Hello,

We sell multirotors to people who photograph and film from the air. We need a two-axis servo camera gimbal to hang under them: it holds the horizon level and lets the operator aim anywhere from 25 degrees above the horizontal to straight down. We expect to sell 200 a year, as a middle-priced product.

The camera weighs up to 600 g with its lens and has a 1/4-20 socket. Its body is 123 mm wide, with the socket 47 mm from one end, and 97 mm high. The lens reaches 79 mm ahead of the socket and the eyepiece 40 mm behind it. Lenses vary, so the owner must be able to trim the balance.

The gimbal takes the place of the flight battery, so it must carry that too: 130 x 49 x 45 mm, 590 g, changed in the field without tools. The unit hangs in the aircraft's own straps, up to 40 mm wide, and we will not drill the airframe. There is room for 230 mm fore and aft, 300 mm across and 300 mm in height, with everything moving. Without camera and battery it should weigh no more than 800 g.

Filming is done in the hover and in slow passes, with banks of up to 12 degrees. Both axes should turn at 50 degrees a second or more. Rotor vibration must not show in the picture. It flies in dry weather only, but has to survive a 5 g landing. If its power fails, the camera must not topple to one side.

The flight controller has two servo outputs at 50 Hz, on three-pin plugs at 2.54 mm pitch. The aircraft supplies 6 V, and the gimbal may draw 24 W.

Regards

# The design

**What the brief loads**

The cradle is the tilting part: arms, tube and tray, about 150 g. With a 600 g camera and about 310 g of rolling structure, some 1.06 kg turns about the roll axis. With frame and battery the unit weighs about 1.9 kg. A 5 g landing puts 1.06 × 9.81 × 5 = 52 N on the roll bearings.

**Decisions**

1. **Roll about an axis that runs through the camera.** A spindle behind the camera is the simple answer. But the cradle sweeps 87 mm about its tilt axis, so the spindle would carry 1.06 × 9.81 × 87 = 0.9 N m as a cantilever, at the foot of a post some 140 mm long. I use an arch over the camera instead, with tracks of 101 and 122 mm radius. Eight flanged 5 × 9 × 3 bearings on four axles hold it, four on the outer edges and four under the inner ones. Their flanges leave 0.3 mm of end play.

2. **Float the battery with the camera.** Gimbal and camera alone weigh about 1.3 kg. Adding the pack makes 1.9 kg, and on the same foam the natural frequency falls to √(1.3/1.9) = 0.83 of what it was. The pack hangs behind the arch, on the same two rails as the frame. Four foam rolls, 50 mm across and 50 mm long, sit on the rail ends and take the 40 mm straps. An M4 screw and a wide washer in each rail end trap the stack, so nothing depends on the foam's grip.

3. **Push the arch with a lever.** For 24 degrees of roll, a belt at 119 mm radius travels 50 mm. A servo turning 100 degrees would need a pulley about 57 mm across, and a tensioner. A 44 mm servo lever, two ball links and a wire rod do the job. At level the rod passes 108 mm from the roll axis and 40 mm from the servo shaft, a ratio of 2.7. The price is a ratio that changes, to 6.3 at -15 degrees and 3.6 at 17, so the controller needs a correction curve. An MXL belt lies tied over the top standoffs and drives nothing.

4. **Put both servos on one leg, and balance them.** The tilt servo points inward through a bracket. The roll servo lies above it, against the leg, held by cable ties. Two 55 g servos at about 114 mm make 123 N mm. A 500 g camera has its centre 13 mm to the other side, which cancels half of that. A 75 g steel block on the far leg, 109 mm out, adds 80 N mm and covers the lever and ties as well.

5. **Let the tilt servo alone locate the cradle.** Its horn sits in a recess in the near arm. The far hub slides in its bearing, 1 mm inward and 5 mm outward, so the two legs cannot pinch the cradle. The arms are 5 mm phenolic laminate, thick enough for a 2 mm recess. A 20 mm tube joins them, bonded and pinned.

6. **Trim the balance by sliding.** Slots in the tray give the camera screw about 21 mm fore and aft. Two slit clamps let the tray slide about 5 mm each way along the tube. The slots end where the eyepiece still clears the pack.

7. **Stop the tilt at straight down.** A nose on the far leg meets the tilt arm at 90 degrees, before the cradle can swing on into the pack.

**Torque: needed and given**

| Axis | Needed | Given |
|---|---|---|
| Tilt, camera straight down | 0.6 × 9.81 × 17.5 + 0.15 × 9.81 × 53 = 181 N mm | 330 N mm continuous, 1,000 at stall |
| Roll, at 17 degrees | at most 181 × sin 17° = 53 N mm, plus trim error and the springs asked for below | 800 N mm continuous, 2,400 at stall where the ratio is least |

At -15 degrees the rod acts only 16 mm from the servo shaft, so a stall puts 1,000 / 16 = 62 N in it. The cable ties are rated at 220 N each, but the rod's overhang and the creep of nylon are not in that sum, so the tied servo has to be tested at stall.

**Leads across the roll joint**

Both servo leads run in a spiral wrap 139 mm from the roll axis, between the upper roller axle and the rail, so they pass both at any roll. Under the saddle they turn back in a rolling loop to a tie on the rear leg, which keeps pull off the plugs. About 260 mm of lead lies between the ties, and full roll needs about 196 mm.

**How it is made, at 200 a year**

No part repays a mould or a press tool.

- Saddle and battery hanger: 5052 sheet, laser cut and bent. The saddle's roller holes are drilled after bending, in one jig, because they must line up across both legs.
- Arch plates and brackets: routed 6061, with both tracks finished in one set-up so that they share a centre.
- Tray: laser-cut 6061.
- Axles, standoffs, collars, spacer and hub: turned 6061.
- Rails and cross tube: sawn 6061 tube.
- Tube clamps: milled 6061. Tilt arms: routed laminate.
- Balance weight: laser-cut steel, zinc plated. Pushrod: stainless wire with rolled threads.
- Foam rolls and foam pads: sawn. Silicone camera pad and battery mat: laser cut.
- Bought: servos, horn, lever, ball links, bearings, grommets, ties, strap, belt, camera screw and fasteners.

**Order of assembly**

1. Stack the tilt axis up from its servo, so that a straight driver reaches every screw: bracket, servo, horn, near arm, tube, clamps, tray, far arm, far bracket.
2. Screw the standoffs to one arch plate, set the tilt axis in it, and close with the other plate. The brackets' epoxy sets with the cradle in place, which lines them up.
3. Bond bearings and collars on the axles.
4. Lay the saddle on its back. Fit the upper rollers, then the arch, then the lower rollers.
5. Tie on the roll servo, then fit lever, rod and leads.
6. Push in the rails. Add hanger, foam rolls, washers and screws.
7. Press the pack on its hook-and-loop mat and strap it. Screw down the camera and trim it.

In service, the pack comes off by its strap and mat. Four rail-end screws free the suspension.

**Check against the brief**

- Aim from 25 degrees up to straight down: met, 30 degrees up to 90 down.
- Banks of 12 degrees: met, -15 to 17. In a steeper bank the horizon tips by the rest. Only the controller keeps the roll within that range. The roll servo's lug meets a roller axle at -18.7 degrees, and the lever's dead points lie at -19 and 22, so the arch must be given a stop at each end. The model has none yet.
- 50 degrees a second: met. Tilt reaches 350. Roll is slowest at -15 degrees, with 350 / 6.3 = 56.
- 600 g camera and its size: met in flight. The body's long end reaches 76 mm from the centre, 6 mm short of the arm, or 1 mm with the tray slid 5 mm that way. The 1/4-20 screw enters the socket by 4.5 mm.
- Trim: met fore and aft by the slots, and sideways by the sliding clamps. There is none in height, which stays open: the tilt servo bears the 181 N mm instead, and the buyer must be asked whether that will do.
- Battery without tools, 40 mm straps and no drilling: met.
- 230 mm length: met, 208 mm, or 222 mm with the camera right forward and tilted up.
- 300 mm width: met, 253 mm at level and about 266 mm over the whole roll.
- 300 mm height: met, 250 mm at level and 273 mm at full roll.
- 800 g: about 700 g by estimate, to be weighed. My all-up budget of 1,630 g, with a 500 g camera, left 540 g for the gimbal. Aluminium plates and the balance weight overrun it.
- 6 V and 24 W: met, 2 × 2 A × 6 V = 24 W with both servos stalled, so nothing is in reserve.
- Two servo outputs at 50 Hz, on three-pin plugs at 2.54 mm: met.
- Vibration: to be tested.
- 5 g landing: to be tested. With the camera straight down, 5 × 181 N mm = 0.9 N m comes close to the tilt servo's stall torque of 1 N m, so land with it level. Before release, either the tilt servo must be a stronger one or the controller must level the camera for every landing. The rails reach about 56 MPa, and 6061-T6 yields at about 275.
- Power failure: missed. With the camera level, its centre hangs 17.5 mm below the axes and steadies the roll. With it straight down that help is gone, while the arch and the roll servo stand above the axis, so only gear friction keeps it from rolling to one side. Before release, the roll must be given springs that outweigh arch and roll servo, though friction may still hold it short of level. Their rate has to be worked out against the roll servo's torque, and their anchors on saddle and arch must keep clear of rollers and leads. The model has no roll springs yet.
- Dry weather: met. There are no seals, so rain stays excluded.
- Middle price: not costed.

A metal corner that cuts a lithium pack can set it on fire, so the tray ends 40 mm behind the tilt axis, just past the camera pad. At full tilt and roll, and slid right over, its corner stays about 23 mm from the pack. A tray reaching back 62 mm, with a second row of slots, would leave only 2.5 mm. The eyepiece comes closer: with the camera right back and the tray slid over, it passes about 5 mm from the battery strap. Check it after each new trim.

design.py (build123d, millimetres) builds the pieces and their assembly, and ends with product, the parts list, where each made piece names the folder of its shop programs. Its other words: bodies: what moves as one, the first standing still; joins: how the copies of a body hold; joints: a tree, each at 0 in the pose drawn; stops: copies that meet at the end of a range; loops: pins that close a linkage; couples: gears, screws, belts and cables; cables: drawn only; order: each copy with the way it comes from, and how far; show: about six seconds of the product at work; stands: false if it is held, hung or bolted down; mounted: what a wall, door or bench holds; slings: cloth or cord fast to two bodies; part_of: the larger machine; yearly: how many are made in a year; spec: the ratings, loads, sizes and flows of such a product; drives: what moves each axis; tools: tool points with their payload. Part 1 of 3:

FILE: design.py
"""Two-axis servo camera gimbal for a multirotor.

A saddle frame and the flight battery float on two rails in four foam rolls. An arch rolls in eight
flanged bearings under the saddle, pushed by a servo lever; a cradle with the camera tilts between its legs.
The lens looks toward -x, and both servos are on the -y leg.
"""
from math import acos, atan2, cos, degrees, hypot, pi, radians, sin, sqrt

from build123d import *


AXIS_Z = 86  # the roll and tilt axes cross here
ROLL_RANGE = [-15, 17]  # 102 degrees of the lever; its dead points lie at -19 and 22, and the servo's lug meets a roller axle at -18.7
TILT_RANGE = [-30, 90]  # lens up, lens straight down against the stop
M3, M3_PITCH, M3_CORE, M3_CLEAR = 3, 0.5, 2.5, 3.2
M4, M4_PITCH, M4_CORE = 4, 0.7, 3.3
CSK_D, CSK_H = 6.72, 1.86  # head of ISO 10642 M3
WASHER_D, WASHER_T = 7, 0.5
LEAD_IN = 0.3
FLOOR = (Align.CENTER, Align.CENTER, Align.MIN)

# Saddle
SHEET, BEND_R = 1.5, 2
SADDLE_W, SADDLE_L, TOP_Z = 50, 116, 235
TOP_HOLE_D, TOP_HOLE_PITCH = 20, 38
CLINCH_X, CLINCH_Y, CLINCH_D = 16.5, 52, 4.2
EAR_R = 6.5
FRONT_SHOULDER = [(60, 226)]  # (y, z) where the edge of a leg turns
REAR_SHOULDER = [(60, 216), (70, 211)]
BAR_UNDER = (24, 170)  # the lower edge of the bar under the window
WINDOW_TOP, WINDOW_R = 207, 3
WINDOW_SIDE = [(61, 192), (49, 184), (28, 178)]
VENTS = [(11, 211), (21, 210), (31, 208)]  # (y, lower end)
VENT_W, VENT_TOP = 3, 224
TIE_HOLE = (-VENTS[1][0], 229)  # the leads are tied to the rear leg through this hole and the vent under it

# Rails and suspension
RAIL_Y, RAIL_Z, RAIL_D, RAIL_WALL = 50, 225, 6, 1.5
FOAM_D, FOAM_L, FOAM_BORE = 50, 50, 5.5
GROMMET_HOLE, GROMMET_OD, GROMMET_BORE, GROMMET_LIP = 8, 12, 5, 1.8  # as sold; the rail stretches the bore
RAIL_TAP, RAIL_DRILL = 11, 14  # a screw and a wide washer in each end trap foam, saddle and hanger on the rail
RAIL_WASHER = (16, 4.3, 1.2)  # penny washer M4
RAIL_INSET = 1  # the screw draws the washer this far into the foam

# Battery hanger
HANGER_X, HANGER_W, HANGER_L, CHEEK_R = 53, 43, 116, 7
DECK_WINDOW, DECK_WINDOW_PITCH = (22, 30), 64
CHEEK_GAP, CHEEK_GAP_TOP, CHEEK_LOW = 64, 78, 9  # the cheeks are cut down between the rails, so that the strap lies on foam only
LOWER_PAD_W, LOWER_PAD_T, LOWER_PAD_L = 42, 11, 132  # squeezed between the cheeks
UPPER_PAD_W, UPPER_PAD_T, UPPER_PAD_L = 38, 8, 120
MIDDLE_PAD_W, MIDDLE_PAD_L, MIDDLE_PAD_R = 44, 60, 2  # as thick as the rails: it takes the strap's pull down to the deck
PAD_R = 3.5
BATTERY_W, BATTERY_L, BATTERY_H, BATTERY_R = 45, 130, 49, 6
SLEEVE_MOUTH = (30, 24, 0.5)  # where the pack's shrink sleeve ends
TAPE_L, TAPE_T, TAPE_W, TAPE_PATCH = 16, 1.5, 12, (18, 11)  # the tape on the pack's near corner
MAT_T = 1  # low hook-and-loop tape, both halves: it holds the pack to the deck, with 150 N or more against sliding
BULLET_D, BULLET_L, LEAD_D = 6, 20, 4  # 4 mm bullet connectors on 12 AWG leads, at the far end
BULLET_PIN_D, SHROUD_D = 4, 7.6  # plus is a socket and minus a shrouded pin, so that they can't be swapped
BALANCE_PLUG, BALANCE_PINS = (14.8, 4, 7.7), [2.5 * k for k in range(-2, 3)]
STRAP_W, STRAP_T = 25, 1.5

# Arch; its far leg mirrors the near one
PLATE, ARCH_GAP = 2, 38
ARCH_OUT, ARCH_IN = 122, 101
LEG_IN, LEG_OUT, LEG_SEAT = 90, 108, 105  # y of the leg's edges; the roll servo lies on LEG_SEAT
LEG_STEP, LEG_HEEL, LEG_TIP = (26, 31), -14, -25  # heights from the axis
STANDOFF_R, STANDOFF_ANGLES = 116.5, (0, 39, 53)
LEG_STANDOFF = (94.5, 40.5)
STANDOFF_D, STANDOFF_WAIST, STANDOFF_END, STANDOFF_TAPER = 5.5, 4.5, 6, 1.2
TAP_DEPTH, DRILL_DEPTH = 8, 10
TRUSS = [  # windows, as (radius, angle from the top)
    [(106, 1.5), (106, 20), (119.5, 9.5)],
    [(118, 13.5), (118, 35), (104, 24)],
    [(106, 28), (106, 43), (114.5, 35.5)],
    [(118, 42), (118, 50), (105.5, 52), (105.5, 46.5)],
]
TIE_WINDOW = (95, 99.5, 15, 25)  # y from, y to, height from, height to
NOTCH_DEPTH, NOTCH_W, NOTCH_R, NOTCH_AT = 2, 8.8, 1.6, 10  # keeps the low tie away from the turning horn
STOP_Y, STOP_H = 83, 6  # a nose on the far leg stops the tilt arm before the cradle can reach the pack
CORNER_R = 1.4
BELT_X, BELT_W, BELT_T, BELT_PITCH, BELT_TOOTH = 7, 3.2, 0.6, 2.032, 0.5  # MXL

# Rollers: flanged bearing MF95ZZ
BEARING_BORE, BEARING_D, BEARING_W, BEARING_RING = 5, 9, 3, 6.2
FLANGE_D, FLANGE_T = 10.2, 0.6
END_PLAY = 0.15  # between each flange and its plate
UPPER_ANGLE, LOWER_ANGLE = 35, 25
AXLE_D, AXLE_WAIST, COLLAR_OD = 6, 5, 7.5
COLLAR_LEAD_IN = 0.5  # leads a roller in between the saddle's legs, which spring by the 0.25 that their bends stray
JOURNAL_D, NIP = 4.98, 0.2  # a bearing slides on by hand; its journal ends short, so that the end screw clamps the inner ring

# Brackets between the legs
BRACKET_T, BRACKET_BOTTOM, BRACKET_R = 3, -22, 2
SERVO_BRACKET_TOP, PIVOT_BRACKET_TOP = 62, 19
TAB_L, TAB_AT, TAB_PLAY, RELIEF_R = 8, (-7, 10), 0.3, 0.8  # the tabs are bonded with epoxy
SERVO_PLAY, LEAD_NOTCH, LEAD_NOTCH_R = 0.25, (4.4, 5), 1
BRACKET_WINDOW, BRACKET_WINDOW_AT = (22, 14), 50
SEAT_D = 9.05  # glued seat of the pivot bearing
WEIGHT_SIDE, WEIGHT_T, WEIGHT_BORE, WEIGHT_PITCH = 36, 8, 10, 24  # on the far leg, it balances both servos about the roll axis

# Standard servo, in its own frame: lugs on z = 0, output on the z axis, lead at +x
SERVO_L, SERVO_W, SERVO_UP, SERVO_DOWN, SERVO_END = 40.4, 20, 10, 26.7, 10.1
SERVO_MID = SERVO_END - SERVO_L / 2
SERVO_WALL, SERVO_R, BASE_SEAM, CAP_SEAM = 1.2, 1, -22, -2
TOWER_R = 6  # the cap is rounded over the output gear
LUG_L, LUG_T, LUG_PITCH, LUG_HOLE, LUG_SLIT = 54.5, 2.5, (49.5, 10), 4.4, 2.2
COLLAR_D, COLLAR_H, SPLINE_D, SPLINE_ROOT, SPLINE_TEETH, SPLINE_H = 13, 1.6, 5.9, 5.4, 25, 3.8
SPLINE_TOP = SERVO_UP + COLLAR_H + SPLINE_H
CASE_SCREW_PITCH, CASE_SCREW_D, CASE_SCREW_L, CASE_HEAD_D, CASE_HEAD_SINK = (35.4, 15), 2, 28, 3.8, 0.8
SLEEVE, SLEEVE_Z = (4.5, 4, 3.2), -23.6
IDLER_X, MOTOR_X, GEAR_PIN_D = -10, -19.5, 1.2
MOTOR_D, MOTOR_L, MOTOR_SHAFT_D, POT_SHAFT_D = 16, 17, 1.5, 3
GEAR_STAGES = [(10, 62), (10, 50), (10, 35), (16, 41)]  # teeth of pinion and wheel, 278 to 1
GEAR_LEVELS = [(-1.9, -0.7), (-0.2, 1.4), (1.7, 3.7), (4, 7.6)]
BOARD, BOARD_Z = (29, 16, 1), -22.2
SERVO_STALL, SERVO_SPEED = 1.0, 350  # N m and degrees a second at 6 V

# Roll linkage
LEVER_R, LEVER_TAIL, LEVER_T, LEVER_TIP_R, LEVER_HUB_D, LEVER_LEAN = 44, 36, 3, 4, 11, 28
LEVER_BOSS = 1.5  # round the threaded insert for the ball's screw
LEVER_X = SADDLE_W / 2 + 0.5
LEVER_HOLES, LEVER_HOLE_D = (24, 28, 32, 36), 1.6
BALL_D, BALL_W, BALL_NECK = 5.8, 6, 4.4
LINK_EYE_D, LINK_EYE_W, LINK_SHANK_D, LINK_L, LINK_BORE_L = 9, 3.4, 5, 16, 9
ROD_WIRE, ROD_THREAD_L, ROD_ENGAGED = 2.7, 9, 7
SPACER_D = 6

# Cable ties
TIE_W, TIE_T, TIE_HEAD = 4.8, 1.3, (8, 7.9, 5.6)
LEAD_TIE_W, LEAD_TIE_T, LEAD_TIE_HEAD = 2.5, 1, (4.6, 4.6, 3.6)
TOP_TIE_Z, MID_TIE_Z, LOW_TIE_Z = 132, 105, 87
LONG_TIE_X, LONG_TIE_TOP_X, LONG_TIE_KNEE_Z = 13.5, -1, 124

# Cradle
TUBE_X, TUBE_D, TUBE_WALL, TUBE_PLAY, RING_R = -14, 20, 1.5, 0.1, 13
TUBE_Z = RING_R
ARM_Y, ARM_T, ARM_HEAD_R, ARM_BORE = 87, 5, 12, 6.5  # ARM_Y: outer face
ARM_HOLES, ARM_HOLE_D = (47, 52), 2  # spare holes, from the tilt axis
HORN_D, HORN_T, HORN_HUB_D, HORN_PCD = 20, 3, 9, 14
RECESS_D, RECESS_H = 20.05, 2  # centres the near arm on the horn, and sinks the screw heads in the far arm
HUB_T, HUB_NECK_D, SPIGOT_D, SPIGOT_L = 4, 8, 6.45, 2.5  # the spigot centres the hub in the far arm
FLOAT_IN, FLOAT_OUT = 1, 5  # the servo alone locates the cradle: the hub slides in its bearing, outward far enough to free the arms
PIN_D, PIN_L, PIN_HOLE = 2, 4, 2.02  # a dowel, bonded in reamed holes, clocks each arm
CLAMP_Y, CLAMP_W, CLAMP_R, CLAMP_BORE, CLAMP_FILLET = 28, 8, 12.5, 20.04, 1.8
CLAMP_SLIT, CLAMP_SLIT_AT = 3.5, 2.25  # above the middle, to leave the ear 6 thick
CLAMP_HOLES, CLAMP_EDGE, CLAMP_FOOT, CLAMP_EAR = (-16.5, 16), 4, 5, 5.5
TRAY_FRONT, TRAY_REAR, TRAY_W, TRAY_R = -35, 40, 70, 1  # it ends just behind the camera pad, to keep its corners far from the pack
SLOT_W, SLOT_PITCH = 6.5, 19  # for a 1/4-20 camera screw
SLOT = (-2, 26)  # its rear end stops the screw while the eyecup still clears the pack
CAMERA_PAD_D, CAMERA_PAD_T = 45, 2
TRIPOD_D, TRIPOD_PITCH, TRIPOD_L, KNOB_D, KNOB_H = 6.35, 1.27, 8.5, 16, 5  # 1/4-20 UNC, 4.5 proud of the pad to ISO 1222

# Camera, from its tripod socket; its front and far side
CAMERA_X = 16
BODY_X, BODY_Y, BODY_H, BODY_R = (-19, 14), (-47, 76), 69, 5
LENS_Y, LENS_Z = 6, 32
LENS_STEPS = [(62, 52), (53, 79)]  # diameter, and how far its front is ahead of the socket
ZOOM_FLUTES, ZOOM_FLUTE, ZOOM_AT = 18, (1.2, 4, 7), 45
FINDER_H, EYECUP = 93, (23, 34, 34)
EYECUP_SEAMS, SEAM = (3, 15), 0.8
CAMERA_CENTRE = (-16, 13, 39)  # of its mass; the battery leaves no room to raise it to the axes
NECK_STRAP_T, KEEPER_D, KEEPER_L = 1.2, 19, 13

# Leads
WIRE_D, TWIST_R, TWIST_PITCH = 1.5, 0.9, 17
BUNDLE_R, WRAP_R, WRAP_PITCH, WRAP_D = 1.1, 3, 11, 1.1
PLUG, PLUG_PITCH = (8, 14, 2.7), 2.54
WIRES = [("#c22838 plastic", 0), ("black plastic", -1), ("#d8c048 plastic", 1)]  # plus on the middle pin, ground, signal
PLUG_X, PLUG_Y = (-8, 1), -50  # tucked in over the near rail, at the saddle's open end, where the aircraft's leads meet them
BUNDLE_FOOT = (-20, -121.5)  # (x, y) where the top tie holds the wrapped leads to the arch
BIGHT_X, BIGHT_Y, BIGHT_Z = -14, 6, 224  # where the leads' rolling loop under the saddle begins


def polar(radius, angle):
    """(y, height above the roll axis) at an angle from the top."""
    return radius * sin(radians(angle)), radius * cos(radians(angle))


def mirrored(points):
    """The points, followed by their mirror images in reverse order."""
    return [*points, *[(-a, b) for a, b in reversed(points) if a]]


def lifted(point):
    return point[0], point[1] + AXIS_Z


LEG_X = SADDLE_W / 2 - SHEET  # inner face of the saddle's legs
ARCH_X = ARCH_GAP / 2 + PLATE  # outer face of the arch
BEND_Z = TOP_Z - SHEET - BEND_R
ROLLER_X = ARCH_X + END_PLAY + FLANGE_T - BEARING_W
COLLAR_L = LEG_X - ROLLER_X - BEARING_W
UPPER_ROLLER = lifted(polar(ARCH_OUT + BEARING_D / 2, UPPER_ANGLE))
LOWER_ROLLER = lifted(polar(ARCH_IN - BEARING_D / 2, LOWER_ANGLE))
ROLLERS = [(side * y, z) for y, z in (UPPER_ROLLER, LOWER_ROLLER) for side in (-1, 1)]
BELT_POSTS = mirrored([polar(STANDOFF_R, -angle) for angle in reversed(STANDOFF_ANGLES)])
STANDOFFS = BELT_POSTS + mirrored([LEG_STANDOFF])
DECK_Z = RAIL_Z - RAIL_D / 2 - LOWER_PAD_T - SHEET  # underside of the hanger
CHEEK_X = (HANGER_X - HANGER_W / 2, HANGER_X + HANGER_W / 2 - SHEET)
BATTERY_X, BATTERY_TOP = CHEEK_X[0] + BATTERY_W / 2, DECK_Z - MAT_T
FOAM_X = (-SADDLE_W / 2 - GROMMET_LIP - FOAM_L, CHEEK_X[1] + SHEET + GROMMET_LIP)
RAIL_L = FOAM_X[1] + FOAM_L - FOAM_X[0] - 2 * RAIL_INSET
BRACKET_Y = LEG_SEAT - BRACKET_T  # inner face
LUG_HOLES = [(SERVO_MID + a * LUG_PITCH[0] / 2, b * LUG_PITCH[1] / 2) for a in (-1, 1) for b in (-1, 1)]
CASE_SCREWS = [(SERVO_MID + a * CASE_SCREW_PITCH[0] / 2, b * CASE_SCREW_PITCH[1] / 2) for a in (-1, 1) for b in (-1, 1)]
TILT_BASE_Y = -BRACKET_Y - SERVO_DOWN
ROLL_SERVO_X = SERVO_W / 2 + 0.2  # its lower lug hooks down beside the tilt servo
ROLL_SERVO_BOTTOM = AXIS_Z + SERVO_L - SERVO_END
SHAFT = (-LEG_SEAT - SERVO_W / 2, ROLL_SERVO_BOTTOM + SERVO_L - SERVO_END)
LEVER_BALL = (SHAFT[0] - polar(LEVER_R, LEVER_LEAN)[0], SHAFT[1] + polar(LEVER_R, LEVER_LEAN)[1])
ANCHOR = ROLLERS[0]
LINK_X = LEVER_X + LEVER_T + BALL_W / 2
SPACER_L = LINK_X - BALL_W / 2 - SADDLE_W / 2
ROD_L = round(hypot(ANCHOR[0] - LEVER_BALL[0], ANCHOR[1] - LEVER_BALL[1]) - 2 * (LINK_L - ROD_ENGAGED))
ARM_DROP = (TUBE_X, TUBE_Z - AXIS_Z)
HUB_L = BRACKET_Y - FLANGE_T - ARM_Y  # to the bearing
HORN_FACE = BRACKET_Y - ARM_Y + RECESS_H  # above the servo's lugs
ARM_LEAN, ARM_SPREAD = degrees(atan2(ARM_DROP[1], ARM_DROP[0])), degrees(atan2(RING_R - ARM_HEAD_R, hypot(*ARM_DROP)))
STOP_FLANK = radians(ARM_LEAN + 90 + ARM_SPREAD + TILT_RANGE[1])  # the way that the arm's rear edge looks at full tilt
STOP_Z = (ARM_HEAD_R - ARCH_GAP / 2 * cos(STOP_FLANK)) / sin(STOP_FLANK)
WEIGHT_HOLES = [(side * WEIGHT_PITCH / 2, 0) for side in (-1, 1)]
LEAD_TIE_Z = (VENT_TOP - VENT_W / 2 + sqrt(VENT_W ** 2 - LEAD_TIE_W ** 2) / 2, TIE_HOLE[1] - sqrt(M3_CLEAR ** 2 - LEAD_TIE_W ** 2) / 2)
TIED_R = (LEAD_TIE_Z[1] - LEAD_TIE_Z[0]) / 2
TIED_AT = Vector(LEG_X - TIED_R, TIE_HOLE[0], LEAD_TIE_Z[0] + TIED_R)
HORN_HOLES = [polar(HORN_PCD / 2, angle) for angle in (45, 135, 225, 315)]
TRAY_Z = TUBE_Z + CLAMP_R
CLAMP_SCREWS = [(TUBE_X + x, side * CLAMP_Y) for side in (-1, 1) for x in CLAMP_HOLES]
CAMERA_Z = TRAY_Z + PLATE + CAMERA_PAD_T


# ---------------------------------------------------------------- frame

def leg_outline(shoulder):
    """One leg of the saddle in (y, z), from the bend down."""
    with BuildSketch() as leg:
        ear_y, ear_z = UPPER_ROLLER
        foot_y, foot_z = LOWER_ROLLER
        Polygon(*mirrored([BAR_UNDER, (foot_y, foot_z - EAR_R), (ear_y + EAR_R, ear_z - EAR_R / 2), (ear_y + EAR_R, ear_z + EAR_R),
                           *reversed(shoulder), (SADDLE_L / 2, RAIL_Z + GROMMET_HOLE / 2), (SADDLE_L / 2, BEND_Z)]), align=None)
        fillet(leg.vertices().filter_by(lambda v: v.Y < RAIL_Z), WINDOW_R + 1)
        with BuildSketch(mode=Mode.PRIVATE) as window:
            with BuildLine():
                rim = Polyline(*mirrored(WINDOW_SIDE))
                ThreePointArc(rim @ 1, (0, WINDOW_TOP), rim @ 0)
            make_face()
            fillet(window.vertices(), WINDOW_R)
        add(window.sketch, mode=Mode.SUBTRACT)
        for y, low in mirrored(VENTS):
            with Locations((y, (low + VENT_TOP) / 2)):
                SlotOverall(VENT_TOP - low, VENT_W, rotation=90, mode=Mode.SUBTRACT)
    return leg.sketch


def channel_section(width, way):
    """The web and both bends of a sheet channel, with its outside on y = 0 and its legs toward way."""
    outer = BEND_R + SHEET
    with BuildSketch() as section:
        with Locations((0, way * 2 * outer)):
            RectangleRounded(width, 4 * outer, outer)
            RectangleRounded(width - 2 * SHEET, 4 * outer - 2 * SHEET, BEND_R, mode=Mode.SUBTRACT)
        Rectangle(width, 2 * outer, mode=Mode.INTERSECT)
    return section.sketch


def saddle_top_holes():
    with BuildSketch() as holes:
        with GridLocations(0, TOP_HOLE_PITCH, 1, 3):
            Circle(TOP_HOLE_D / 2)
    return holes.sketch


def make_saddle():
    with BuildPart() as saddle:
        with BuildSketch(Plane.XZ):
            with Locations((0, TOP_Z)):
                add(channel_section(SADDLE_W, -1))
        extrude(amount=SADDLE_L / 2, both=True)
        for x, shoulder in ((-SADDLE_W / 2, FRONT_SHOULDER), (LEG_X, REAR_SHOULDER)):
            with BuildSketch(Plane.YZ.offset(x)):
                add(leg_outline(shoulder))
                with Locations((-RAIL_Y, RAIL_Z), (RAIL_Y, RAIL_Z)):
                    Circle(GROMMET_HOLE / 2, mode=Mode.SUBTRACT)
                with Locations(*ROLLERS):  # their 0.1 round each screw takes up the tracks' play, and is all that a roller can slip
                    Circle(M3_CLEAR / 2, mode=Mode.SUBTRACT)
            extrude(amount=SHEET, dir=(1, 0, 0))
        with Locations(Plane((SADDLE_W / 2, *TIE_HOLE), z_dir=(1, 0, 0))):
            Hole(M3_CLEAR / 2, SHEET)
        with BuildSketch(Plane.XY.offset(TOP_Z)):
            add(saddle_top_holes())
            with GridLocations(2 * CLINCH_X, 2 * CLINCH_Y, 2, 2):
                Circle(CLINCH_D / 2)
        extrude(amount=-SHEET, mode=Mode.SUBTRACT)
    return saddle.part


def cheek_outline():
    """One cheek of the battery hanger in (y, height above the deck's underside), from the bend up."""
    foot, top = BEND_R + SHEET, RAIL_Z - DECK_Z + CHEEK_R
    with BuildSketch() as cheek:
        with Locations((0, (foot + top) / 2)):
            Rectangle(HANGER_L, top - foot)
        fillet(cheek.vertices().group_by(Axis.Y)[-1], CHEEK_R)
        Polygon(*mirrored([(CHEEK_GAP / 2, CHEEK_LOW), (CHEEK_GAP_TOP / 2, top)]), align=None, mode=Mode.SUBTRACT)
        fillet(cheek.vertices().filter_by(lambda v: abs(v.X) < RAIL_Y - CHEEK_R), WINDOW_R)
    return cheek.sketch


def deck_windows():
    with BuildSketch() as windows:
        with GridLocations(0, DECK_WINDOW_PITCH, 1, 2):
            RectangleRounded(*DECK_WINDOW, WINDOW_R)
    return windows.sketch


def make_battery_hanger():
    with BuildPart() as hanger:
        with BuildSketch(Plane.XZ):
            add(channel_section(HANGER_W, 1))
        extrude(amount=HANGER_L / 2, both=True)
        with BuildSketch(Plane.YZ.offset(-HANGER_W / 2), Plane.YZ.offset(HANGER_W / 2 - SHEET)):
            add(cheek_outline())
            with Locations((-RAIL_Y, RAIL_Z - DECK_Z), (RAIL_Y, RAIL_Z - DECK_Z)):
                Circle(GROMMET_HOLE / 2, mode=Mode.SUBTRACT)
        extrude(amount=SHEET, dir=(1, 0, 0))
        extrude(deck_windows(), amount=SHEET, mode=Mode.SUBTRACT)
    return hanger.part


def sleeve(outside, bore, length, edge=0):
    with BuildPart() as part:
        with BuildSketch():
            Circle(outside / 2)
            Circle(bore / 2, mode=Mode.SUBTRACT)
        extrude(amount=length)
        if edge:
            chamfer(part.edges().filter_by(GeomType.CIRCLE), edge)
    return part.part


def make_rail():
    with BuildPart() as rail:
        Cylinder(RAIL_D / 2, RAIL_L, align=FLOOR)
        chamfer(rail.edges().filter_by(GeomType.CIRCLE), LEAD_IN)
        Hole(RAIL_D / 2 - RAIL_WALL)
        with Locations(Plane.XY.offset(RAIL_L), Plane.YX):
            Hole(M4_CORE / 2, RAIL_DRILL)
            Hole(M4 / 2, RAIL_TAP)
    return rail.part


def make_rail_washer():
    return sleeve(*RAIL_WASHER)


def make_foam_roll():
    return sleeve(FOAM_D, FOAM_BORE, FOAM_L)


def make_grommet():
    with BuildPart() as grommet:
        with Locations((0, 0, -GROMMET_LIP), (0, 0, SHEET)):
            Cylinder(GROMMET_OD / 2, GROMMET_LIP, align=FLOOR)
        fillet(grommet.edges().filter_by(GeomType.CIRCLE), 0.4 * GROMMET_LIP)
        Cylinder(GROMMET_HOLE / 2, SHEET, align=FLOOR)
        Hole(GROMMET_BORE / 2)
    return grommet.part


def foam_strip(width, thickness, length, radius=PAD_R):
    with BuildPart() as strip:
        with BuildSketch(Plane.XZ):
            RectangleRounded(width, thickness, radius)
        extrude(amount=length / 2, both=True)
    return strip.part


def make_lower_pad():
    return foam_strip(LOWER_PAD_W, LOWER_PAD_T, LOWER_PAD_L)


def make_middle_pad():
    return foam_strip(MIDDLE_PAD_W, RAIL_D, MIDDLE_PAD_L, MIDDLE_PAD_R)


def make_upper_pad():
    return foam_strip(UPPER_PAD_W, UPPER_PAD_T, UPPER_PAD_L)


def make_battery():
    with BuildPart() as battery:
        Box(BATTERY_W, BATTERY_L, BATTERY_H)
        fillet(battery.edges(), BATTERY_R)
        with BuildSketch(Plane.XZ.offset(BATTERY_L / 2), Plane.XZ.offset(-BATTERY_L / 2)):
            RectangleRounded(*SLEEVE_MOUTH[:2], 1.5 * BATTERY_R)
        extrude(amount=SLEEVE_MOUTH[2], both=True, mode=Mode.SUBTRACT)
    return battery.part


def make_battery_mat():
    with BuildPart() as mat:
        with BuildSketch():
            RectangleRounded(BATTERY_W, HANGER_L + 2, MAT_T)
        extrude(amount=MAT_T)
    return mat.part


def make_battery_tape():
    back, low, top = BATTERY_W / 2 + TAPE_T, -BATTERY_H / 2, BATTERY_H / 2
    with BuildPart() as tape:
        with Locations((back - TAPE_W / 2, TAPE_L / 2 - BATTERY_L / 2 - TAPE_T, low)):
            Box(TAPE_W, TAPE_L, BATTERY_H - TAPE_PATCH[1], align=FLOOR)
        with Locations((back - TAPE_T - TAPE_PATCH[0] / 2, BATTERY_R / 2 - BATTERY_L / 2 - TAPE_T / 2, top - TAPE_PATCH[1])):
            Box(TAPE_PATCH[0], BATTERY_R + TAPE_T, TAPE_PATCH[1], align=FLOOR)
        fillet(tape.edges().filter_by(Axis.Z).group_by(Axis.X)[-1], TAPE_T)
        add(make_battery(), mode=Mode.SUBTRACT)
    return tape.part


def make_plus_plug():
    with BuildPart() as plug:
        Cylinder(BULLET_D / 2, BULLET_L, align=FLOOR)
        chamfer(plug.edges().filter_by(GeomType.CIRCLE), 2 * LEAD_IN)
        Hole(BULLET_PIN_D / 2, BULLET_L / 2)
    return plug.part


def make_minus_plug():
    with BuildPart() as plug:
        Cylinder(SHROUD_D / 2, BULLET_L, align=FLOOR)
        chamfer(plug.edges().filter_by(GeomType.CIRCLE), LEAD_IN)
        Hole(BULLET_D / 2 + 0.1, BULLET_L / 2)
        with Locations((0, 0, 1)):
            Cylinder(BULLET_PIN_D / 2, BULLET_L / 2, align=FLOOR)
    return plug.part


def make_balance_plug():
    with BuildPart() as plug:  # JST XH, five ways
        Box(*BALANCE_PLUG)
        with Locations(*[(x, 0, -BALANCE_PLUG[2] / 2) for x in BALANCE_PINS]):
            Box(1.2, 1.2, BALANCE_PLUG[2], mode=Mode.SUBTRACT)
        with Locations(*[(x, BALANCE_PLUG[1] / 2, 0) for x in BALANCE_PINS[::4]]):  # the keys
            Box(1, 1.2, BALANCE_PLUG[2])
    return plug.part


def loop_round(inside, thickness):
    with BuildSketch() as band:
        add(inside)
        offset(amount=thickness)
        add(inside, mode=Mode.SUBTRACT)
    return band.sketch


def loop(corners, thickness):
    """A strap drawn tight round these corners."""
    with BuildSketch(mode=Mode.PRIVATE) as inside:
        Polygon(*corners, align=None)
    return loop_round(inside.sketch, thickness)


def make_battery_strap():
    front, rear, low = BATTERY_X - BATTERY_W / 2, BATTERY_X + BATTERY_W / 2, BATTERY_TOP - BATTERY_H
    pad_top, cut = RAIL_Z + RAIL_D / 2 + UPPER_PAD_T, 0.58 * BATTERY_R
    over_pads = mirrored([(MIDDLE_PAD_W / 2, RAIL_Z - RAIL_D / 2 + MIDDLE_PAD_R), (MIDDLE_PAD_W / 2, RAIL_Z + RAIL_D / 2),
                          (UPPER_PAD_W / 2, pad_top - PAD_R / 2), (UPPER_PAD_W / 2 - PAD_R, pad_top)])
    with BuildPart() as strap:
        with BuildSketch(Plane.XZ):
            add(loop([(front + cut, low), (rear - cut, low), (rear, low + cut), (rear, BATTERY_TOP - cut),
                      *[(HANGER_X + x, z) for x, z in over_pads], (front, low + cut)], STRAP_T))
        extrude(amount=STRAP_W / 2, both=True)
    return strap.part


def post_side(length, end_d, waist_d, journal):
    """(radius, height) along the upper half of a standoff with thick ends; journal: the length of a bearing seat beyond each end."""
    half, tip = length / 2, length / 2 + journal
    tip_r = (JOURNAL_D if journal else end_d) / 2
    side = [(waist_d / 2, half - STANDOFF_END - STANDOFF_TAPER), (end_d / 2, half - STANDOFF_END)]
    side += [(end_d / 2, half), (tip_r, half)] if journal else []
    return side + [(tip_r, tip - LEAD_IN), (tip_r - LEAD_IN, tip)]


def tapped_end(tip):
    """(radius, height) down a blind M3 hole."""
    return [(M3 / 2, tip), (M3 / 2, tip - TAP_DEPTH), (M3_CORE / 2, tip - TAP_DEPTH), (M3_CORE / 2, tip - DRILL_DEPTH), (0, tip - DRILL_DEPTH - 0.3 * M3_CORE)]


def waisted_post(side):
    half = side + tapped_end(side[-1][1])
    with BuildPart() as post:
        with BuildSketch(Plane.XZ):
            Polygon(*half, *[(r, -z) for r, z in reversed(half)], align=None)
        revolve(axis=Axis.Z)
    return post.part


AXLE_SIDE = post_side(2 * ROLLER_X, AXLE_D, AXLE_WAIST, LEG_X - NIP - ROLLER_X)
STANDOFF_SIDE = post_side(ARCH_GAP, STANDOFF_D, STANDOFF_WAIST, 0)


def make_roller_axle():
    return waisted_post(AXLE_SIDE)


def make_roller_collar():
    # passes the screw's clamping force from the saddle's leg to the bearing's inner ring
    with BuildPart() as collar:
        Cylinder(COLLAR_OD / 2, COLLAR_L, align=FLOOR)
        chamfer(collar.edges().sort_by(Axis.Z)[-1], COLLAR_LEAD_IN)
        Hole(BEARING_BORE / 2)
    return collar.part


def make_bearing_inner():
    return sleeve(BEARING_RING, BEARING_BORE, BEARING_W, 0.15)


def make_bearing_outer():
    with BuildPart() as ring:
        Cylinder(BEARING_D / 2, BEARING_W, align=FLOOR)
        with Locations((0, 0, BEARING_W - FLANGE_T)):
            Cylinder(FLANGE_D / 2, FLANGE_T, align=FLOOR)
        Hole(BEARING_RING / 2 + 0.02)
        with Locations((0, 0, 0), (0, 0, BEARING_W)):  # the shields lie below the faces
            Cylinder(BEARING_D / 2 - 0.6, 0.6, mode=Mode.SUBTRACT)
    return ring.part


# ---------------------------------------------------------------- arch

def make_arch_plate():
    crest, crook = sqrt(ARCH_OUT ** 2 - LEG_SEAT ** 2), sqrt(ARCH_IN ** 2 - LEG_IN ** 2)
    with BuildPart() as plate:
        with BuildSketch() as half:
            with BuildLine():
                RadiusArc((0, ARCH_OUT), (LEG_SEAT, crest), ARCH_OUT)
                Polyline((LEG_SEAT, crest), (LEG_SEAT, LEG_STEP[1]), (LEG_OUT, LEG_STEP[0]), (LEG_OUT, LEG_HEEL),
                         (LEG_IN + 5, LEG_TIP), (LEG_IN, LEG_TIP), (LEG_IN, crook))
                RadiusArc((LEG_IN, crook), (0, ARCH_IN), -ARCH_IN)
                Line((0, ARCH_IN), (0, ARCH_OUT))
            make_face()
            fillet(half.vertices().filter_by(lambda v: v.X > 1), 2 * CORNER_R)
            with BuildSketch(mode=Mode.PRIVATE) as windows:
                for corners in TRUSS:
                    Polygon(*[polar(*corner) for corner in corners], align=None)
                y0, y1, z0, z1 = TIE_WINDOW
                Polygon((y0, z0), (y1, z0), (y1, z1), (y0, z1), align=None)
                fillet(windows.vertices(), CORNER_R)
            add(windows.sketch, mode=Mode.SUBTRACT)
            wide, long, inset = BRACKET_T + TAB_PLAY, TAB_L + TAB_PLAY, 0.6 * RELIEF_R
            with Locations(*[(LEG_SEAT - BRACKET_T / 2, z) for z in TAB_AT]):  # slots for the brackets, with cutter reliefs
                Rectangle(wide, long, mode=Mode.SUBTRACT)
                with GridLocations(wide - 2 * inset, long - 2 * inset, 2, 2):
                    Circle(RELIEF_R, mode=Mode.SUBTRACT)
            mirror(about=Plane.YZ)
            with Locations((-LEG_IN, NOTCH_AT)):
                RectangleRounded(2 * NOTCH_DEPTH, NOTCH_W, NOTCH_R, mode=Mode.SUBTRACT)
            Polygon((STOP_Y, STOP_Z), (LEG_IN, STOP_Z), (LEG_IN, STOP_Z + STOP_H + LEG_IN - STOP_Y), (STOP_Y, STOP_Z + STOP_H), align=None)
            fillet(half.vertices().filter_by(lambda v: STOP_Y - 1 < v.X < LEG_IN + 1 and 0 < v.Y < LEG_STEP[0]), CORNER_R)
            with Locations(*STANDOFFS):
                Circle(M3_CLEAR / 2, mode=Mode.SUBTRACT)
        extrude(amount=PLATE, dir=(0, 0, 1))
    return plate.part


def make_standoff():
    return waisted_post(STANDOFF_SIDE)


def make_belt():
    post, ends = STANDOFF_WAIST / 2, (BELT_POSTS[0], BELT_POSTS[-1])
    with BuildPart() as belt:
        with BuildSketch():
            with BuildSketch(mode=Mode.PRIVATE) as posts:
                Polygon(*reversed(BELT_POSTS), align=None)
                offset(amount=post)
            add(loop_round(posts.sketch, BELT_T))
            with Locations((0, ends[0][1])):
                Rectangle(2 * ARCH_OUT, ARCH_OUT, align=(Align.CENTER, Align.MIN), mode=Mode.INTERSECT)
            for a, b in zip(BELT_POSTS, BELT_POSTS[1:]):
                span, slope = hypot(b[0] - a[0], b[1] - a[1]), degrees(atan2(b[1] - a[1], b[0] - a[0]))
                with Locations(Pos((a[0] + b[0]) / 2, (a[1] + b[1]) / 2) * Rot(0, 0, slope) * Pos(0, post + BELT_T / 2)):
                    with GridLocations(BELT_PITCH, 0, int(span / BELT_PITCH), 1):
                        Trapezoid(0.6 * BELT_PITCH, BELT_T / 2 + BELT_TOOTH, 70, align=(Align.CENTER, Align.MIN))
            with Locations(*ends):
                Circle(post + BELT_T + 0.1)
                Circle(post - 0.05, mode=Mode.SUBTRACT)
        extrude(amount=BELT_W / 2, both=True)
    return belt.part


def bracket_outline(top):
    """A plate between the legs, from the tilt axis, with two tabs a side."""
    with BuildSketch() as outline:
        with Locations((0, (top + BRACKET_BOTTOM) / 2)):
            RectangleRounded(ARCH_GAP, top - BRACKET_BOTTOM, BRACKET_R)
        with Locations(*[(0, z) for z in TAB_AT]):
            Rectangle(2 * ARCH_X, TAB_L)
            with GridLocations(ARCH_GAP + 1.2 * RELIEF_R, TAB_L + 1.2 * RELIEF_R, 2, 2):
                Circle(RELIEF_R, mode=Mode.SUBTRACT)
    return outline.sketch


def make_servo_bracket():
    with BuildPart() as bracket:
        with BuildSketch():
            add(bracket_outline(SERVO_BRACKET_TOP))
            with Locations((0, -SERVO_MID)):
                RectangleRounded(SERVO_W + 2 * SERVO_PLAY, SERVO_L + 2 * SERVO_PLAY, SERVO_R + SERVO_PLAY, mode=Mode.SUBTRACT)
            with Locations((0, -SERVO_END)):
                RectangleRounded(LEAD_NOTCH[0], 2 * LEAD_NOTCH[1], LEAD_NOTCH_R, mode=Mode.SUBTRACT)
            with Locations((0, BRACKET_WINDOW_AT)):
                RectangleRounded(*BRACKET_WINDOW, WINDOW_R, mode=Mode.SUBTRACT)
        extrude(amount=BRACKET_T)
        with Locations(*[(b, -a, BRACKET_T) for a, b in LUG_HOLES[:2]]):  # sunk, since the roll servo lies over them
            CounterSinkHole(M3_CLEAR / 2, CSK_D / 2, counter_sink_angle=90)
        with Locations(*[(b, -a, BRACKET_T) for a, b in LUG_HOLES[2:]]):
            Hole(M3_CLEAR / 2)
    return bracket.part


def make_pivot_bracket():
    # on the far leg
    with BuildPart() as bracket:
        with BuildSketch():
            add(bracket_outline(PIVOT_BRACKET_TOP))
            Circle(SEAT_D / 2, mode=Mode.SUBTRACT)
        extrude(amount=BRACKET_T)
        chamfer(bracket.edges().group_by(Axis.Z)[-1].filter_by(lambda e: e.is_closed), LEAD_IN)
        with Locations(*WEIGHT_HOLES):
            Hole(M3_CLEAR / 2)
    return bracket.part


def make_balance_weight():
    with BuildPart() as weight:
        with BuildSketch():
            RectangleRounded(WEIGHT_SIDE, WEIGHT_SIDE, WINDOW_R)
            Circle(WEIGHT_BORE / 2, mode=Mode.SUBTRACT)  # the pivot's screw is reached through it
        extrude(amount=WEIGHT_T)
        with Locations(*WEIGHT_HOLES):
            Hole(M3 / 2)
    return weight.part


def tie_head(place, size=TIE_HEAD, radius=TIE_T):
    with BuildPart() as head:
        with Locations(place):
            Box(*size, align=FLOOR)
        fillet(head.edges(), radius)
    return head.part


def make_lead_tie():
    """It holds the frame's end of the leads' rolling loop, and keeps all pull off the plugs."""
    with BuildPart() as tie:
        with BuildSketch(Plane.XZ):
            with BuildSketch(mode=Mode.PRIVATE) as inside:
                with Locations((TIED_AT.X, TIED_AT.Z)):
                    Circle(TIED_R)
                    Rectangle(TIED_R + SHEET, 2 * TIED_R, align=(Align.MIN, Align.CENTER))
            add(loop_round(inside.sketch, LEAD_TIE_T))
        extrude(amount=LEAD_TIE_W / 2, both=True)
        add(tie_head(Plane((SADDLE_W / 2, 0, TIED_AT.Z), z_dir=(1, 0, 0)).location, LEAD_TIE_HEAD, LEAD_TIE_T / 2))
    return tie.part


def long_tie_y(z):
    """The outside of the lengthwise tie where it slants from the roll servo's lug to the bracket's foot."""
    top, foot = ROLL_SERVO_BOTTOM - (LUG_L - SERVO_L) / 2, AXIS_Z + BRACKET_BOTTOM
    return -LEG_SEAT - SERVO_W * (z - foot) / (top - foot) - 1.1 * TIE_T


def make_long_tie():
    top, foot, face = ROLL_SERVO_BOTTOM + SERVO_L, AXIS_Z + BRACKET_BOTTOM, -LEG_SEAT - SERVO_W
    track = [(LONG_TIE_X, foot - 2 * TIE_T), (LONG_TIE_X, LONG_TIE_KNEE_Z), (LONG_TIE_TOP_X, top), (LONG_TIE_TOP_X, top + 2 * TIE_T)]
    with BuildPart() as tie:
        with BuildSketch(Plane.YZ):
            add(loop([(face, top), (face, ROLL_SERVO_BOTTOM - (LUG_L - SERVO_L) / 2), (-LEG_SEAT, foot), (-BRACKET_Y, foot),
                      (-BRACKET_Y, AXIS_Z + SERVO_BRACKET_TOP), (-LEG_SEAT, top)], TIE_T))
        extrude(amount=ARCH_X, both=True)
        with BuildSketch(Plane.XZ):
            Polygon(*[(x + TIE_W / 2, z) for x, z in track], *[(x - TIE_W / 2, z) for x, z in reversed(track)], align=None)
        extrude(amount=2 * LEG_SEAT, both=True, mode=Mode.INTERSECT)
        add(tie_head(Plane((LONG_TIE_TOP_X, face, top - 1), x_dir=(0, 0, 1), z_dir=(0, -1, 0)).location))
    return tie.part


def make_top_tie():
    face, cap = -LEG_SEAT - SERVO_W, ROLL_SERVO_X + SERVO_UP
    round_leads = [tuple(Vector(BUNDLE_FOOT) + Vector(polar(WRAP_R + WRAP_D / 2, angle)))[:2] for angle in (-80, -115, -150, -180)]
    with BuildPart() as tie:
        with BuildSketch():
            add(loop([(ROLL_SERVO_X - SERVO_DOWN, face), (LONG_TIE_X - 2 * TIE_W, face - TIE_T), (LONG_TIE_X + TIE_W / 2, face - TIE_T), (cap, face),
                      (ARCH_X, -LEG_SEAT), (ARCH_X, -LEG_IN), (-ARCH_X, -LEG_IN), *round_leads], TIE_T))
        extrude(amount=TIE_W / 2, both=True)
        add(tie_head(Plane((cap - 1, face - 0.8 * TIE_T, 0), x_dir=(1, 0, 0), z_dir=(0, -1, 0)).location))
    return tie.part


def make_mid_tie():
    side, cap = SERVO_W / 2, SERVO_UP - BRACKET_Y
    over = (LONG_TIE_X + TIE_W / 2, long_tie_y(MID_TIE_Z + TIE_W / 2))
    with BuildPart() as tie:
        with BuildSketch():
            add(loop([(-side, TILT_BASE_Y), (side, TILT_BASE_Y), over, (ARCH_X, -LEG_OUT), (ARCH_X, -TIE_WINDOW[1]), (side, cap),
                      (-side, cap), (-ARCH_X, -TIE_WINDOW[1]), (-ARCH_X, -LEG_OUT)], TIE_T))
        extrude(amount=TIE_W / 2, both=True)
        foot, leg = Vector(-side, TILT_BASE_Y), Vector(-ARCH_X, -LEG_OUT)
        add(tie_head(Plane(foot + (leg - foot) * 0.22, x_dir=leg - foot, z_dir=Vector(0, 0, 1).cross(leg - foot)).location))
    return tie.part


def make_low_tie():
    """It climbs from the servo's base to the notches in the legs."""
    side, notch = SERVO_W / 2, -LEG_IN - NOTCH_DEPTH
    over = (LONG_TIE_X + TIE_W / 2, long_tie_y(LOW_TIE_Z + TIE_W + 1))
    slant = Pos(0, TILT_BASE_Y, 0) * Rot(degrees(atan2(AXIS_Z + NOTCH_AT - LOW_TIE_Z, notch - TILT_BASE_Y)), 0, 0)
    with BuildPart() as tie:
        with BuildSketch():
            add(loop([(-side, TILT_BASE_Y), (side, TILT_BASE_Y), over, (ARCH_X, -LEG_OUT), (ARCH_X, notch),
                      (-ARCH_X, notch), (-ARCH_X, -LEG_OUT)], TIE_T))
        extrude(amount=SERVO_L, both=True)
        with Locations(slant):
            Box(4 * ARCH_X, 4 * SERVO_L, TIE_W, mode=Mode.INTERSECT)
        foot, leg = Vector(*over, 3), Vector(ARCH_X, -LEG_OUT, 3)
        add(tie_head(Plane((foot + leg) / 2, x_dir=leg - foot, z_dir=(leg - foot).cross(Vector(0, 0, 1))).location))
    return tie.part


# ---------------------------------------------------------------- servo

def case_shell(z0, z1, room_from, room_to):
    """One storey of the servo's case, with a screw boss in each corner."""
    with BuildPart() as shell:
        with BuildSketch(Plane.XY.offset(z0)):
            with Locations((SERVO_MID, 0)):
                RectangleRounded(SERVO_L, SERVO_W, SERVO_R)
        extrude(amount=z1 - z0)
        chamfer(shell.edges().filter_by(Plane.XY), 0.15)
        with BuildSketch(Plane.XY.offset(room_from)):
            with Locations((SERVO_MID, 0)):
                Rectangle(SERVO_L - 2 * SERVO_WALL, SERVO_W - 2 * SERVO_WALL)
            with Locations(*CASE_SCREWS):
                Circle(CASE_HEAD_D / 2 + 0.2, mode=Mode.SUBTRACT)
        extrude(amount=room_to - room_from, mode=Mode.SUBTRACT)
        with Locations(*[(x, y, -SERVO_DOWN) for x, y in CASE_SCREWS]):
            Cylinder(CASE_SCREW_D / 2, CASE_SCREW_L + 2, align=FLOOR, mode=Mode.SUBTRACT)
    return shell.part


def make_servo_base():
    with BuildPart() as base:
        add(case_shell(-SERVO_DOWN, BASE_SEAM, SERVO_WALL - SERVO_DOWN, BASE_SEAM))
        with Locations(*[(x, y, -SERVO_DOWN) for x, y in CASE_SCREWS]):
            Cylinder(CASE_HEAD_D / 2 + 0.1, CASE_HEAD_SINK, align=FLOOR, mode=Mode.SUBTRACT)
        with Locations((SERVO_END, 0, SLEEVE_Z)):
            Box(2 * SERVO_WALL, *SLEEVE[1:], mode=Mode.SUBTRACT)
    return base.part


def make_servo_case():
    with BuildPart() as case:
        add(case_shell(BASE_SEAM, CAP_SEAM, BASE_SEAM, CAP_SEAM - SERVO_WALL))
        for x, d in ((0, POT_SHAFT_D + 0.06), (IDLER_X, GEAR_PIN_D), (MOTOR_X, 4)):
            with Locations((x, 0, CAP_SEAM)):
                Hole(d / 2, SERVO_WALL)
    return case.part


def make_servo_cap():
    with BuildPart() as cap:
        add(case_shell(CAP_SEAM, SERVO_UP, CAP_SEAM, GEAR_LEVELS[3][1] + 0.1))
        with BuildSketch(Plane.XY.offset(2 * LUG_T)):
            Rectangle(SERVO_END, SERVO_W, align=(Align.MIN, Align.CENTER))
            RectangleRounded(2 * SERVO_END, SERVO_W, TOWER_R, mode=Mode.SUBTRACT)
        extrude(amount=SERVO_UP, dir=(0, 0, 1), mode=Mode.SUBTRACT)
        with BuildSketch():
            with Locations((SERVO_MID, 0)):
                RectangleRounded(LUG_L, SERVO_W, 1.5 * SERVO_R)
                Rectangle(SERVO_L - SERVO_WALL, SERVO_W - SERVO_WALL, mode=Mode.SUBTRACT)
            with Locations(*LUG_HOLES):
                Circle(LUG_HOLE / 2, mode=Mode.SUBTRACT)
            with Locations((SERVO_MID, 0)):
                with GridLocations(LUG_L, LUG_PITCH[1], 2, 2):
                    Rectangle(LUG_L - LUG_PITCH[0], LUG_SLIT, mode=Mode.SUBTRACT)
        extrude(amount=LUG_T)
        with BuildSketch(Plane.XZ):  # a rib on each lug
            for way in (-1, 1):
                root, tip = SERVO_MID + way * SERVO_L / 2, SERVO_MID + way * (LUG_L / 2 - 1)
                Polygon(*[(root, LUG_T), (tip, LUG_T), (root, 2 * LUG_T)][::way], align=None)
        extrude(amount=SERVO_WALL / 2, both=True)
        with Locations((0, 0, SERVO_UP)):
            Cylinder(COLLAR_D / 2, COLLAR_H, align=FLOOR)
            Cylinder(SPLINE_D / 2 + 0.2, 2 * COLLAR_H, mode=Mode.SUBTRACT)
        with Locations((0, 0, GEAR_LEVELS[3][1] + 0.1)):
            Cylinder(5, 3, align=FLOOR, mode=Mode.SUBTRACT)  # seat of the output bearing
            with Locations((IDLER_X, 0), (MOTOR_X, 0)):
                Cylinder(GEAR_PIN_D / 2, 1.5, align=FLOOR, mode=Mode.SUBTRACT)
    return cap.part


def make_servo_screw():
    with BuildPart() as screw:
        Cylinder(CASE_HEAD_D / 2, 1.5, align=FLOOR)
        fillet(screw.edges().sort_by(Axis.Z)[-1], 1.1)
        with Locations((0, 0, 1.5)):
            Box(2, 0.5, 1.6, mode=Mode.SUBTRACT)
            Box(0.5, 2, 1.6, mode=Mode.SUBTRACT)
        with Locations((0, 0, -CASE_SCREW_L)):
            Cylinder(CASE_SCREW_D / 2, CASE_SCREW_L, align=FLOOR)
    return screw.part


def make_servo_sleeve():
    with BuildPart() as guard:
        with Locations((SERVO_END + (SLEEVE[0] - SERVO_WALL) / 2, 0, SLEEVE_Z)):
            Box(SLEEVE[0] + SERVO_WALL, *SLEEVE[1:])
        fillet(guard.edges().group_by(Axis.X)[-1], 0.5)
        with Locations((SERVO_END - SERVO_WALL - 3.5, 0, BOARD_Z - WIRE_D / 2)):  # the three wires run on to their pads under the board
            with GridLocations(0, WIRE_D, 1, 3):
                Box(8, WIRE_D / 2, WIRE_D)
    return guard.part

MOTOR_TOP = CAP_SEAM - SERVO_WALL


def make_servo_motor():
    """The can with its magnets and its two solder tags."""
    with BuildPart() as motor:
        with Locations((MOTOR_X, 0, MOTOR_TOP - MOTOR_L)):
            Cylinder(MOTOR_D / 2, MOTOR_L, align=FLOOR)
            with Locations((0, 0, 1)):
                Cylinder(MOTOR_D / 2 - 2, MOTOR_L - 2, align=FLOOR, mode=Mode.SUBTRACT)
            with Locations((0, -5, -0.5), (0, 5, -0.5)):
                Box(1.5, 0.4, 1)
        with Locations((MOTOR_X, 0, MOTOR_TOP)):
            Cylinder(2, 1, align=FLOOR)
            Hole(MOTOR_SHAFT_D / 2 + 0.02, MOTOR_L)
    return motor.part


def gear_outline(teeth, module, turn=0):
    """Spur teeth with backlash; the first points along turn."""
    pitch_r, flank = teeth * module / 2, [(-1.15, 0.72), (0, 0.62), (0.8, 0.25)]  # (height, half width) in modules
    tooth = [(pitch_r + h * module, -w * module) for h, w in flank] + [(pitch_r + h * module, w * module) for h, w in reversed(flank)]
    with BuildSketch() as gear:
        Polygon(*[Vector(corner).rotate(Axis.Z, turn + 360 * k / teeth) for k in range(teeth) for corner in tooth], align=None)
    return gear.sketch


def gear_stage(stage, wheel):
    """The pinion or the wheel of one stage, about its own axis and in mesh with its mate."""
    (small, large), (z0, z1) = GEAR_STAGES[stage], GEAR_LEVELS[stage]
    module = 2 * (IDLER_X - MOTOR_X if stage < 3 else -IDLER_X) / (small + large)
    toward_wheel = 180 if stage == 1 else 0
    with BuildPart() as gear:
        with BuildSketch(Plane.XY.offset(z0)):
            add(gear_outline(large, module, toward_wheel + 180 + 180 / large) if wheel else gear_outline(small, module, toward_wheel))
        extrude(amount=z1 - z0, dir=(0, 0, 1))
    return gear.part


def make_servo_rotor():
    with BuildPart() as rotor:
        with Locations((0, 0, MOTOR_TOP - MOTOR_L)):
            Cylinder(MOTOR_SHAFT_D / 2, MOTOR_L + GEAR_LEVELS[0][1] - MOTOR_TOP, align=FLOOR)
            with Locations((0, 0, 1.05)):
                Cylinder(1.8, MOTOR_L - 2.1, align=FLOOR)  # commutator and thrust washer
            with Locations((0, 0, 5)):
                Cylinder(MOTOR_D / 2 - 2.3, MOTOR_L - 7, align=FLOOR)  # armature
        add(gear_stage(0, wheel=False))
    return rotor.part


def make_servo_gear(stage):
    """The wheel of one stage and the pinion of the next, in one piece."""
    with BuildPart() as gear:
        add(gear_stage(stage, wheel=True))
        with Locations((0, 0, GEAR_LEVELS[stage][1])):
            Cylinder(1.1, GEAR_LEVELS[stage + 1][0] - GEAR_LEVELS[stage][1], align=FLOOR)
        add(gear_stage(stage + 1, wheel=False))
        with Locations((0, 0, GEAR_LEVELS[stage + 1][1])):
            if stage < 2:
                Cylinder(1.1, 0.2, align=FLOOR)
        Hole(GEAR_PIN_D / 2 + 0.02)
    return gear.part


def make_servo_idler_pin():
    with BuildPart() as pin:
        with Locations((IDLER_X, 0, MOTOR_TOP)):
            Cylinder(GEAR_PIN_D / 2, GEAR_LEVELS[3][1] + 1.6 - MOTOR_TOP, align=FLOOR)
    return pin.part


def make_servo_hung_pin():
    """It hangs from the cap above the motor, with a head under its gear and a collar above."""
    low, top = GEAR_LEVELS[1][0] - 0.35, GEAR_LEVELS[3][1] + 0.1
    with BuildPart() as pin:
        with Locations((MOTOR_X, 0, low)):
            Cylinder(GEAR_PIN_D / 2, top + 1.5 - low, align=FLOOR)
            Cylinder(1, 0.3, align=FLOOR)
        with Locations((MOTOR_X, 0, GEAR_LEVELS[3][0])):
            Cylinder(1.2, top - GEAR_LEVELS[3][0], align=FLOOR)
    return pin.part


def spline_outline(play=0.0, turn=0):
    """The 25-tooth servo spline."""
    with BuildSketch() as spline:
        Polygon(*[polar((SPLINE_D, SPLINE_ROOT)[k % 2] / 2 + play, -turn - 180 * k / SPLINE_TEETH) for k in range(2 * SPLINE_TEETH)], align=None)
    return spline.sketch


def make_servo_output():
    top = GEAR_LEVELS[3][1]
    with BuildPart() as output:
        add(gear_stage(3, wheel=True))
        with Locations((0, 0, top)):
            Cylinder(SPLINE_D / 2, SPLINE_TOP - SPLINE_H - top, align=FLOOR)
        with BuildSketch(Plane.XY.offset(SPLINE_TOP - SPLINE_H)):
            add(spline_outline())
        extrude(amount=SPLINE_H, dir=(0, 0, 1))
        with Locations((0, 0, MOTOR_TOP - 4)):  # down into the potentiometer
            Cylinder(POT_SHAFT_D / 2, GEAR_LEVELS[3][0] - MOTOR_TOP + 4, align=FLOOR)
        with Locations((0, 0, SPLINE_TOP)):
            Hole(M3 / 2, 6)
    return output.part


def make_servo_bearing():
    with BuildPart() as bearing:
        with Locations((0, 0, GEAR_LEVELS[3][1] + 0.1)):
            add(sleeve(10, SPLINE_D + 0.04, 3))
    return bearing.part


def make_servo_pot():
    """The 5 kilohm feedback potentiometer, on three legs."""
    top = BOARD_Z + BOARD[2]
    with BuildPart() as pot:
        with Locations((0, 0, MOTOR_TOP - 6)):
            Box(10, 10, 6, align=FLOOR)
        fillet(pot.edges().filter_by(Axis.Z), 2)
        with Locations((0, 0, MOTOR_TOP)):
            Hole(POT_SHAFT_D / 2 + 0.03, 4.05)
        with Locations(*[(3, y, top) for y in (-2.5, 0, 2.5)]):
            Cylinder(0.3, MOTOR_TOP - 6 - top, align=FLOOR)
    return pot.part


def make_servo_board():
    with BuildPart() as board:
        with Locations((SERVO_MID, 0, BOARD_Z)):
            Box(*BOARD, align=FLOOR)
    return board.part


def make_servo_chips():
    """The control chip, and the four transistors of the bridge in two packages, one on either side of it."""
    with BuildPart() as chips:
        with Locations((-4.5, 0, BOARD_Z + BOARD[2])):
            Box(5, 4, 1.5, align=FLOOR)
            with Locations((0, -5, 0), (0, 5, 0)):
                Box(4, 3.6, 1.2, align=FLOOR)
            Box(3, 10, 0.2, align=FLOOR)
    return chips.part


def make_servo_plug():
    with BuildPart() as plug:
        Box(*PLUG)
        chamfer(plug.edges().filter_by(Axis.Y).group_by(Axis.Z)[0], 0.7)  # the key
        with Locations(*[(PLUG_PITCH * k, PLUG[1] / 2, 0) for k in (-1, 0, 1)]):
            Box(1, PLUG[1], 1, mode=Mode.SUBTRACT)
    return plug.part


def make_horn():
    """Round horn, in the servo's frame."""
    face, low = HORN_FACE, SPLINE_TOP - SPLINE_H + 0.5
    with BuildPart() as horn:
        with Locations((0, 0, low)):
            Cylinder(HORN_HUB_D / 2, face - low, align=FLOOR)
        with Locations((0, 0, face - HORN_T)):
            Cylinder(HORN_D / 2, HORN_T, align=FLOOR)
        with BuildSketch(Plane.XY.offset(low)):
            add(spline_outline(0.01))
        extrude(amount=SPLINE_TOP - low, dir=(0, 0, 1), mode=Mode.SUBTRACT)
        Hole(M3_CLEAR / 2)
        with Locations(*HORN_HOLES):
            Hole(M3 / 2)
    return horn.part


# ---------------------------------------------------------------- roll linkage

def make_lever():
    """Double servo arm in the servo's frame, with its ball's hole at +x."""
    low, under = SPLINE_TOP - SPLINE_H + 0.5, LEVER_X - ROLL_SERVO_X
    with BuildPart() as lever:
        with BuildSketch(Plane.XY.offset(under)):
            edge = [(LEVER_R, LEVER_TIP_R), (0, LEVER_HUB_D / 2 + 1), (-LEVER_TAIL, LEVER_TIP_R)]
            Polygon(*edge, *[(x, -y) for x, y in reversed(edge)], align=None)
            with Locations((-LEVER_TAIL, 0), (LEVER_R, 0)):
                Circle(LEVER_TIP_R)
            with Locations(*mirrored([(r, 0) for r in LEVER_HOLES])):
                Circle(LEVER_HOLE_D / 2, mode=Mode.SUBTRACT)
        extrude(amount=LEVER_T, dir=(0, 0, 1))
        with Locations((LEVER_R, 0, under - LEVER_BOSS)):
            Cylinder(LEVER_TIP_R, LEVER_BOSS, align=FLOOR)
            Hole(M3 / 2)
        with Locations((0, 0, low)):
            Cylinder(LEVER_HUB_D / 2, under - low, align=FLOOR)
        with BuildSketch(Plane.XY.offset(low)):
            add(spline_outline(0.01, -LEVER_LEAN))
        extrude(amount=SPLINE_TOP - low, dir=(0, 0, 1), mode=Mode.SUBTRACT)
        with Locations((0, 0, under + LEVER_T)):
            CounterBoreHole(M3_CLEAR / 2, ARM_BORE / 2, LEVER_T / 2)
    return lever.part


def make_link():
    """The nylon socket of a ball link: the ball's bore along z, the shank along +x."""
    with BuildPart() as link:
        Cylinder(LINK_EYE_D / 2, LINK_EYE_W)
        fillet(link.edges().filter_by(GeomType.CIRCLE), 0.8)
        with BuildSketch():
            Polygon((BALL_D / 2, 0), (LINK_L - LINK_BORE_L, 0), (LINK_L - LINK_BORE_L, M3 / 2), (LINK_L, M3 / 2), (LINK_L, LINK_SHANK_D / 2),
                    (LINK_L - LINK_BORE_L - 1, LINK_SHANK_D / 2), (BALL_D / 2, LINK_EYE_W / 2 - 0.2), align=None)
        revolve(axis=Axis.X)
        Sphere(BALL_D / 2 + 0.02, mode=Mode.SUBTRACT)
    return link.part


def make_link_ball():
    with BuildPart() as ball:
        Sphere(BALL_D / 2)
        Cylinder(BALL_NECK / 2, BALL_W)
        Hole(M3 / 2 + 0.02)
    return ball.part


def make_pushrod():
    with BuildPart() as rod:
        Cylinder(ROD_WIRE / 2, ROD_L)
        with Locations((0, 0, (ROD_THREAD_L - ROD_L) / 2), (0, 0, (ROD_L - ROD_THREAD_L) / 2)):
            Cylinder(M3 / 2, ROD_THREAD_L)
    return rod.part


def make_anchor_spacer():
    with BuildPart() as spacer:  # the bore stays square, to give the ball's neck its whole seat
        Cylinder(SPACER_D / 2, SPACER_L, align=FLOOR)
        chamfer(spacer.edges().filter_by(GeomType.CIRCLE), LEAD_IN)
        Hole(M3_CLEAR / 2)
    return spacer.part
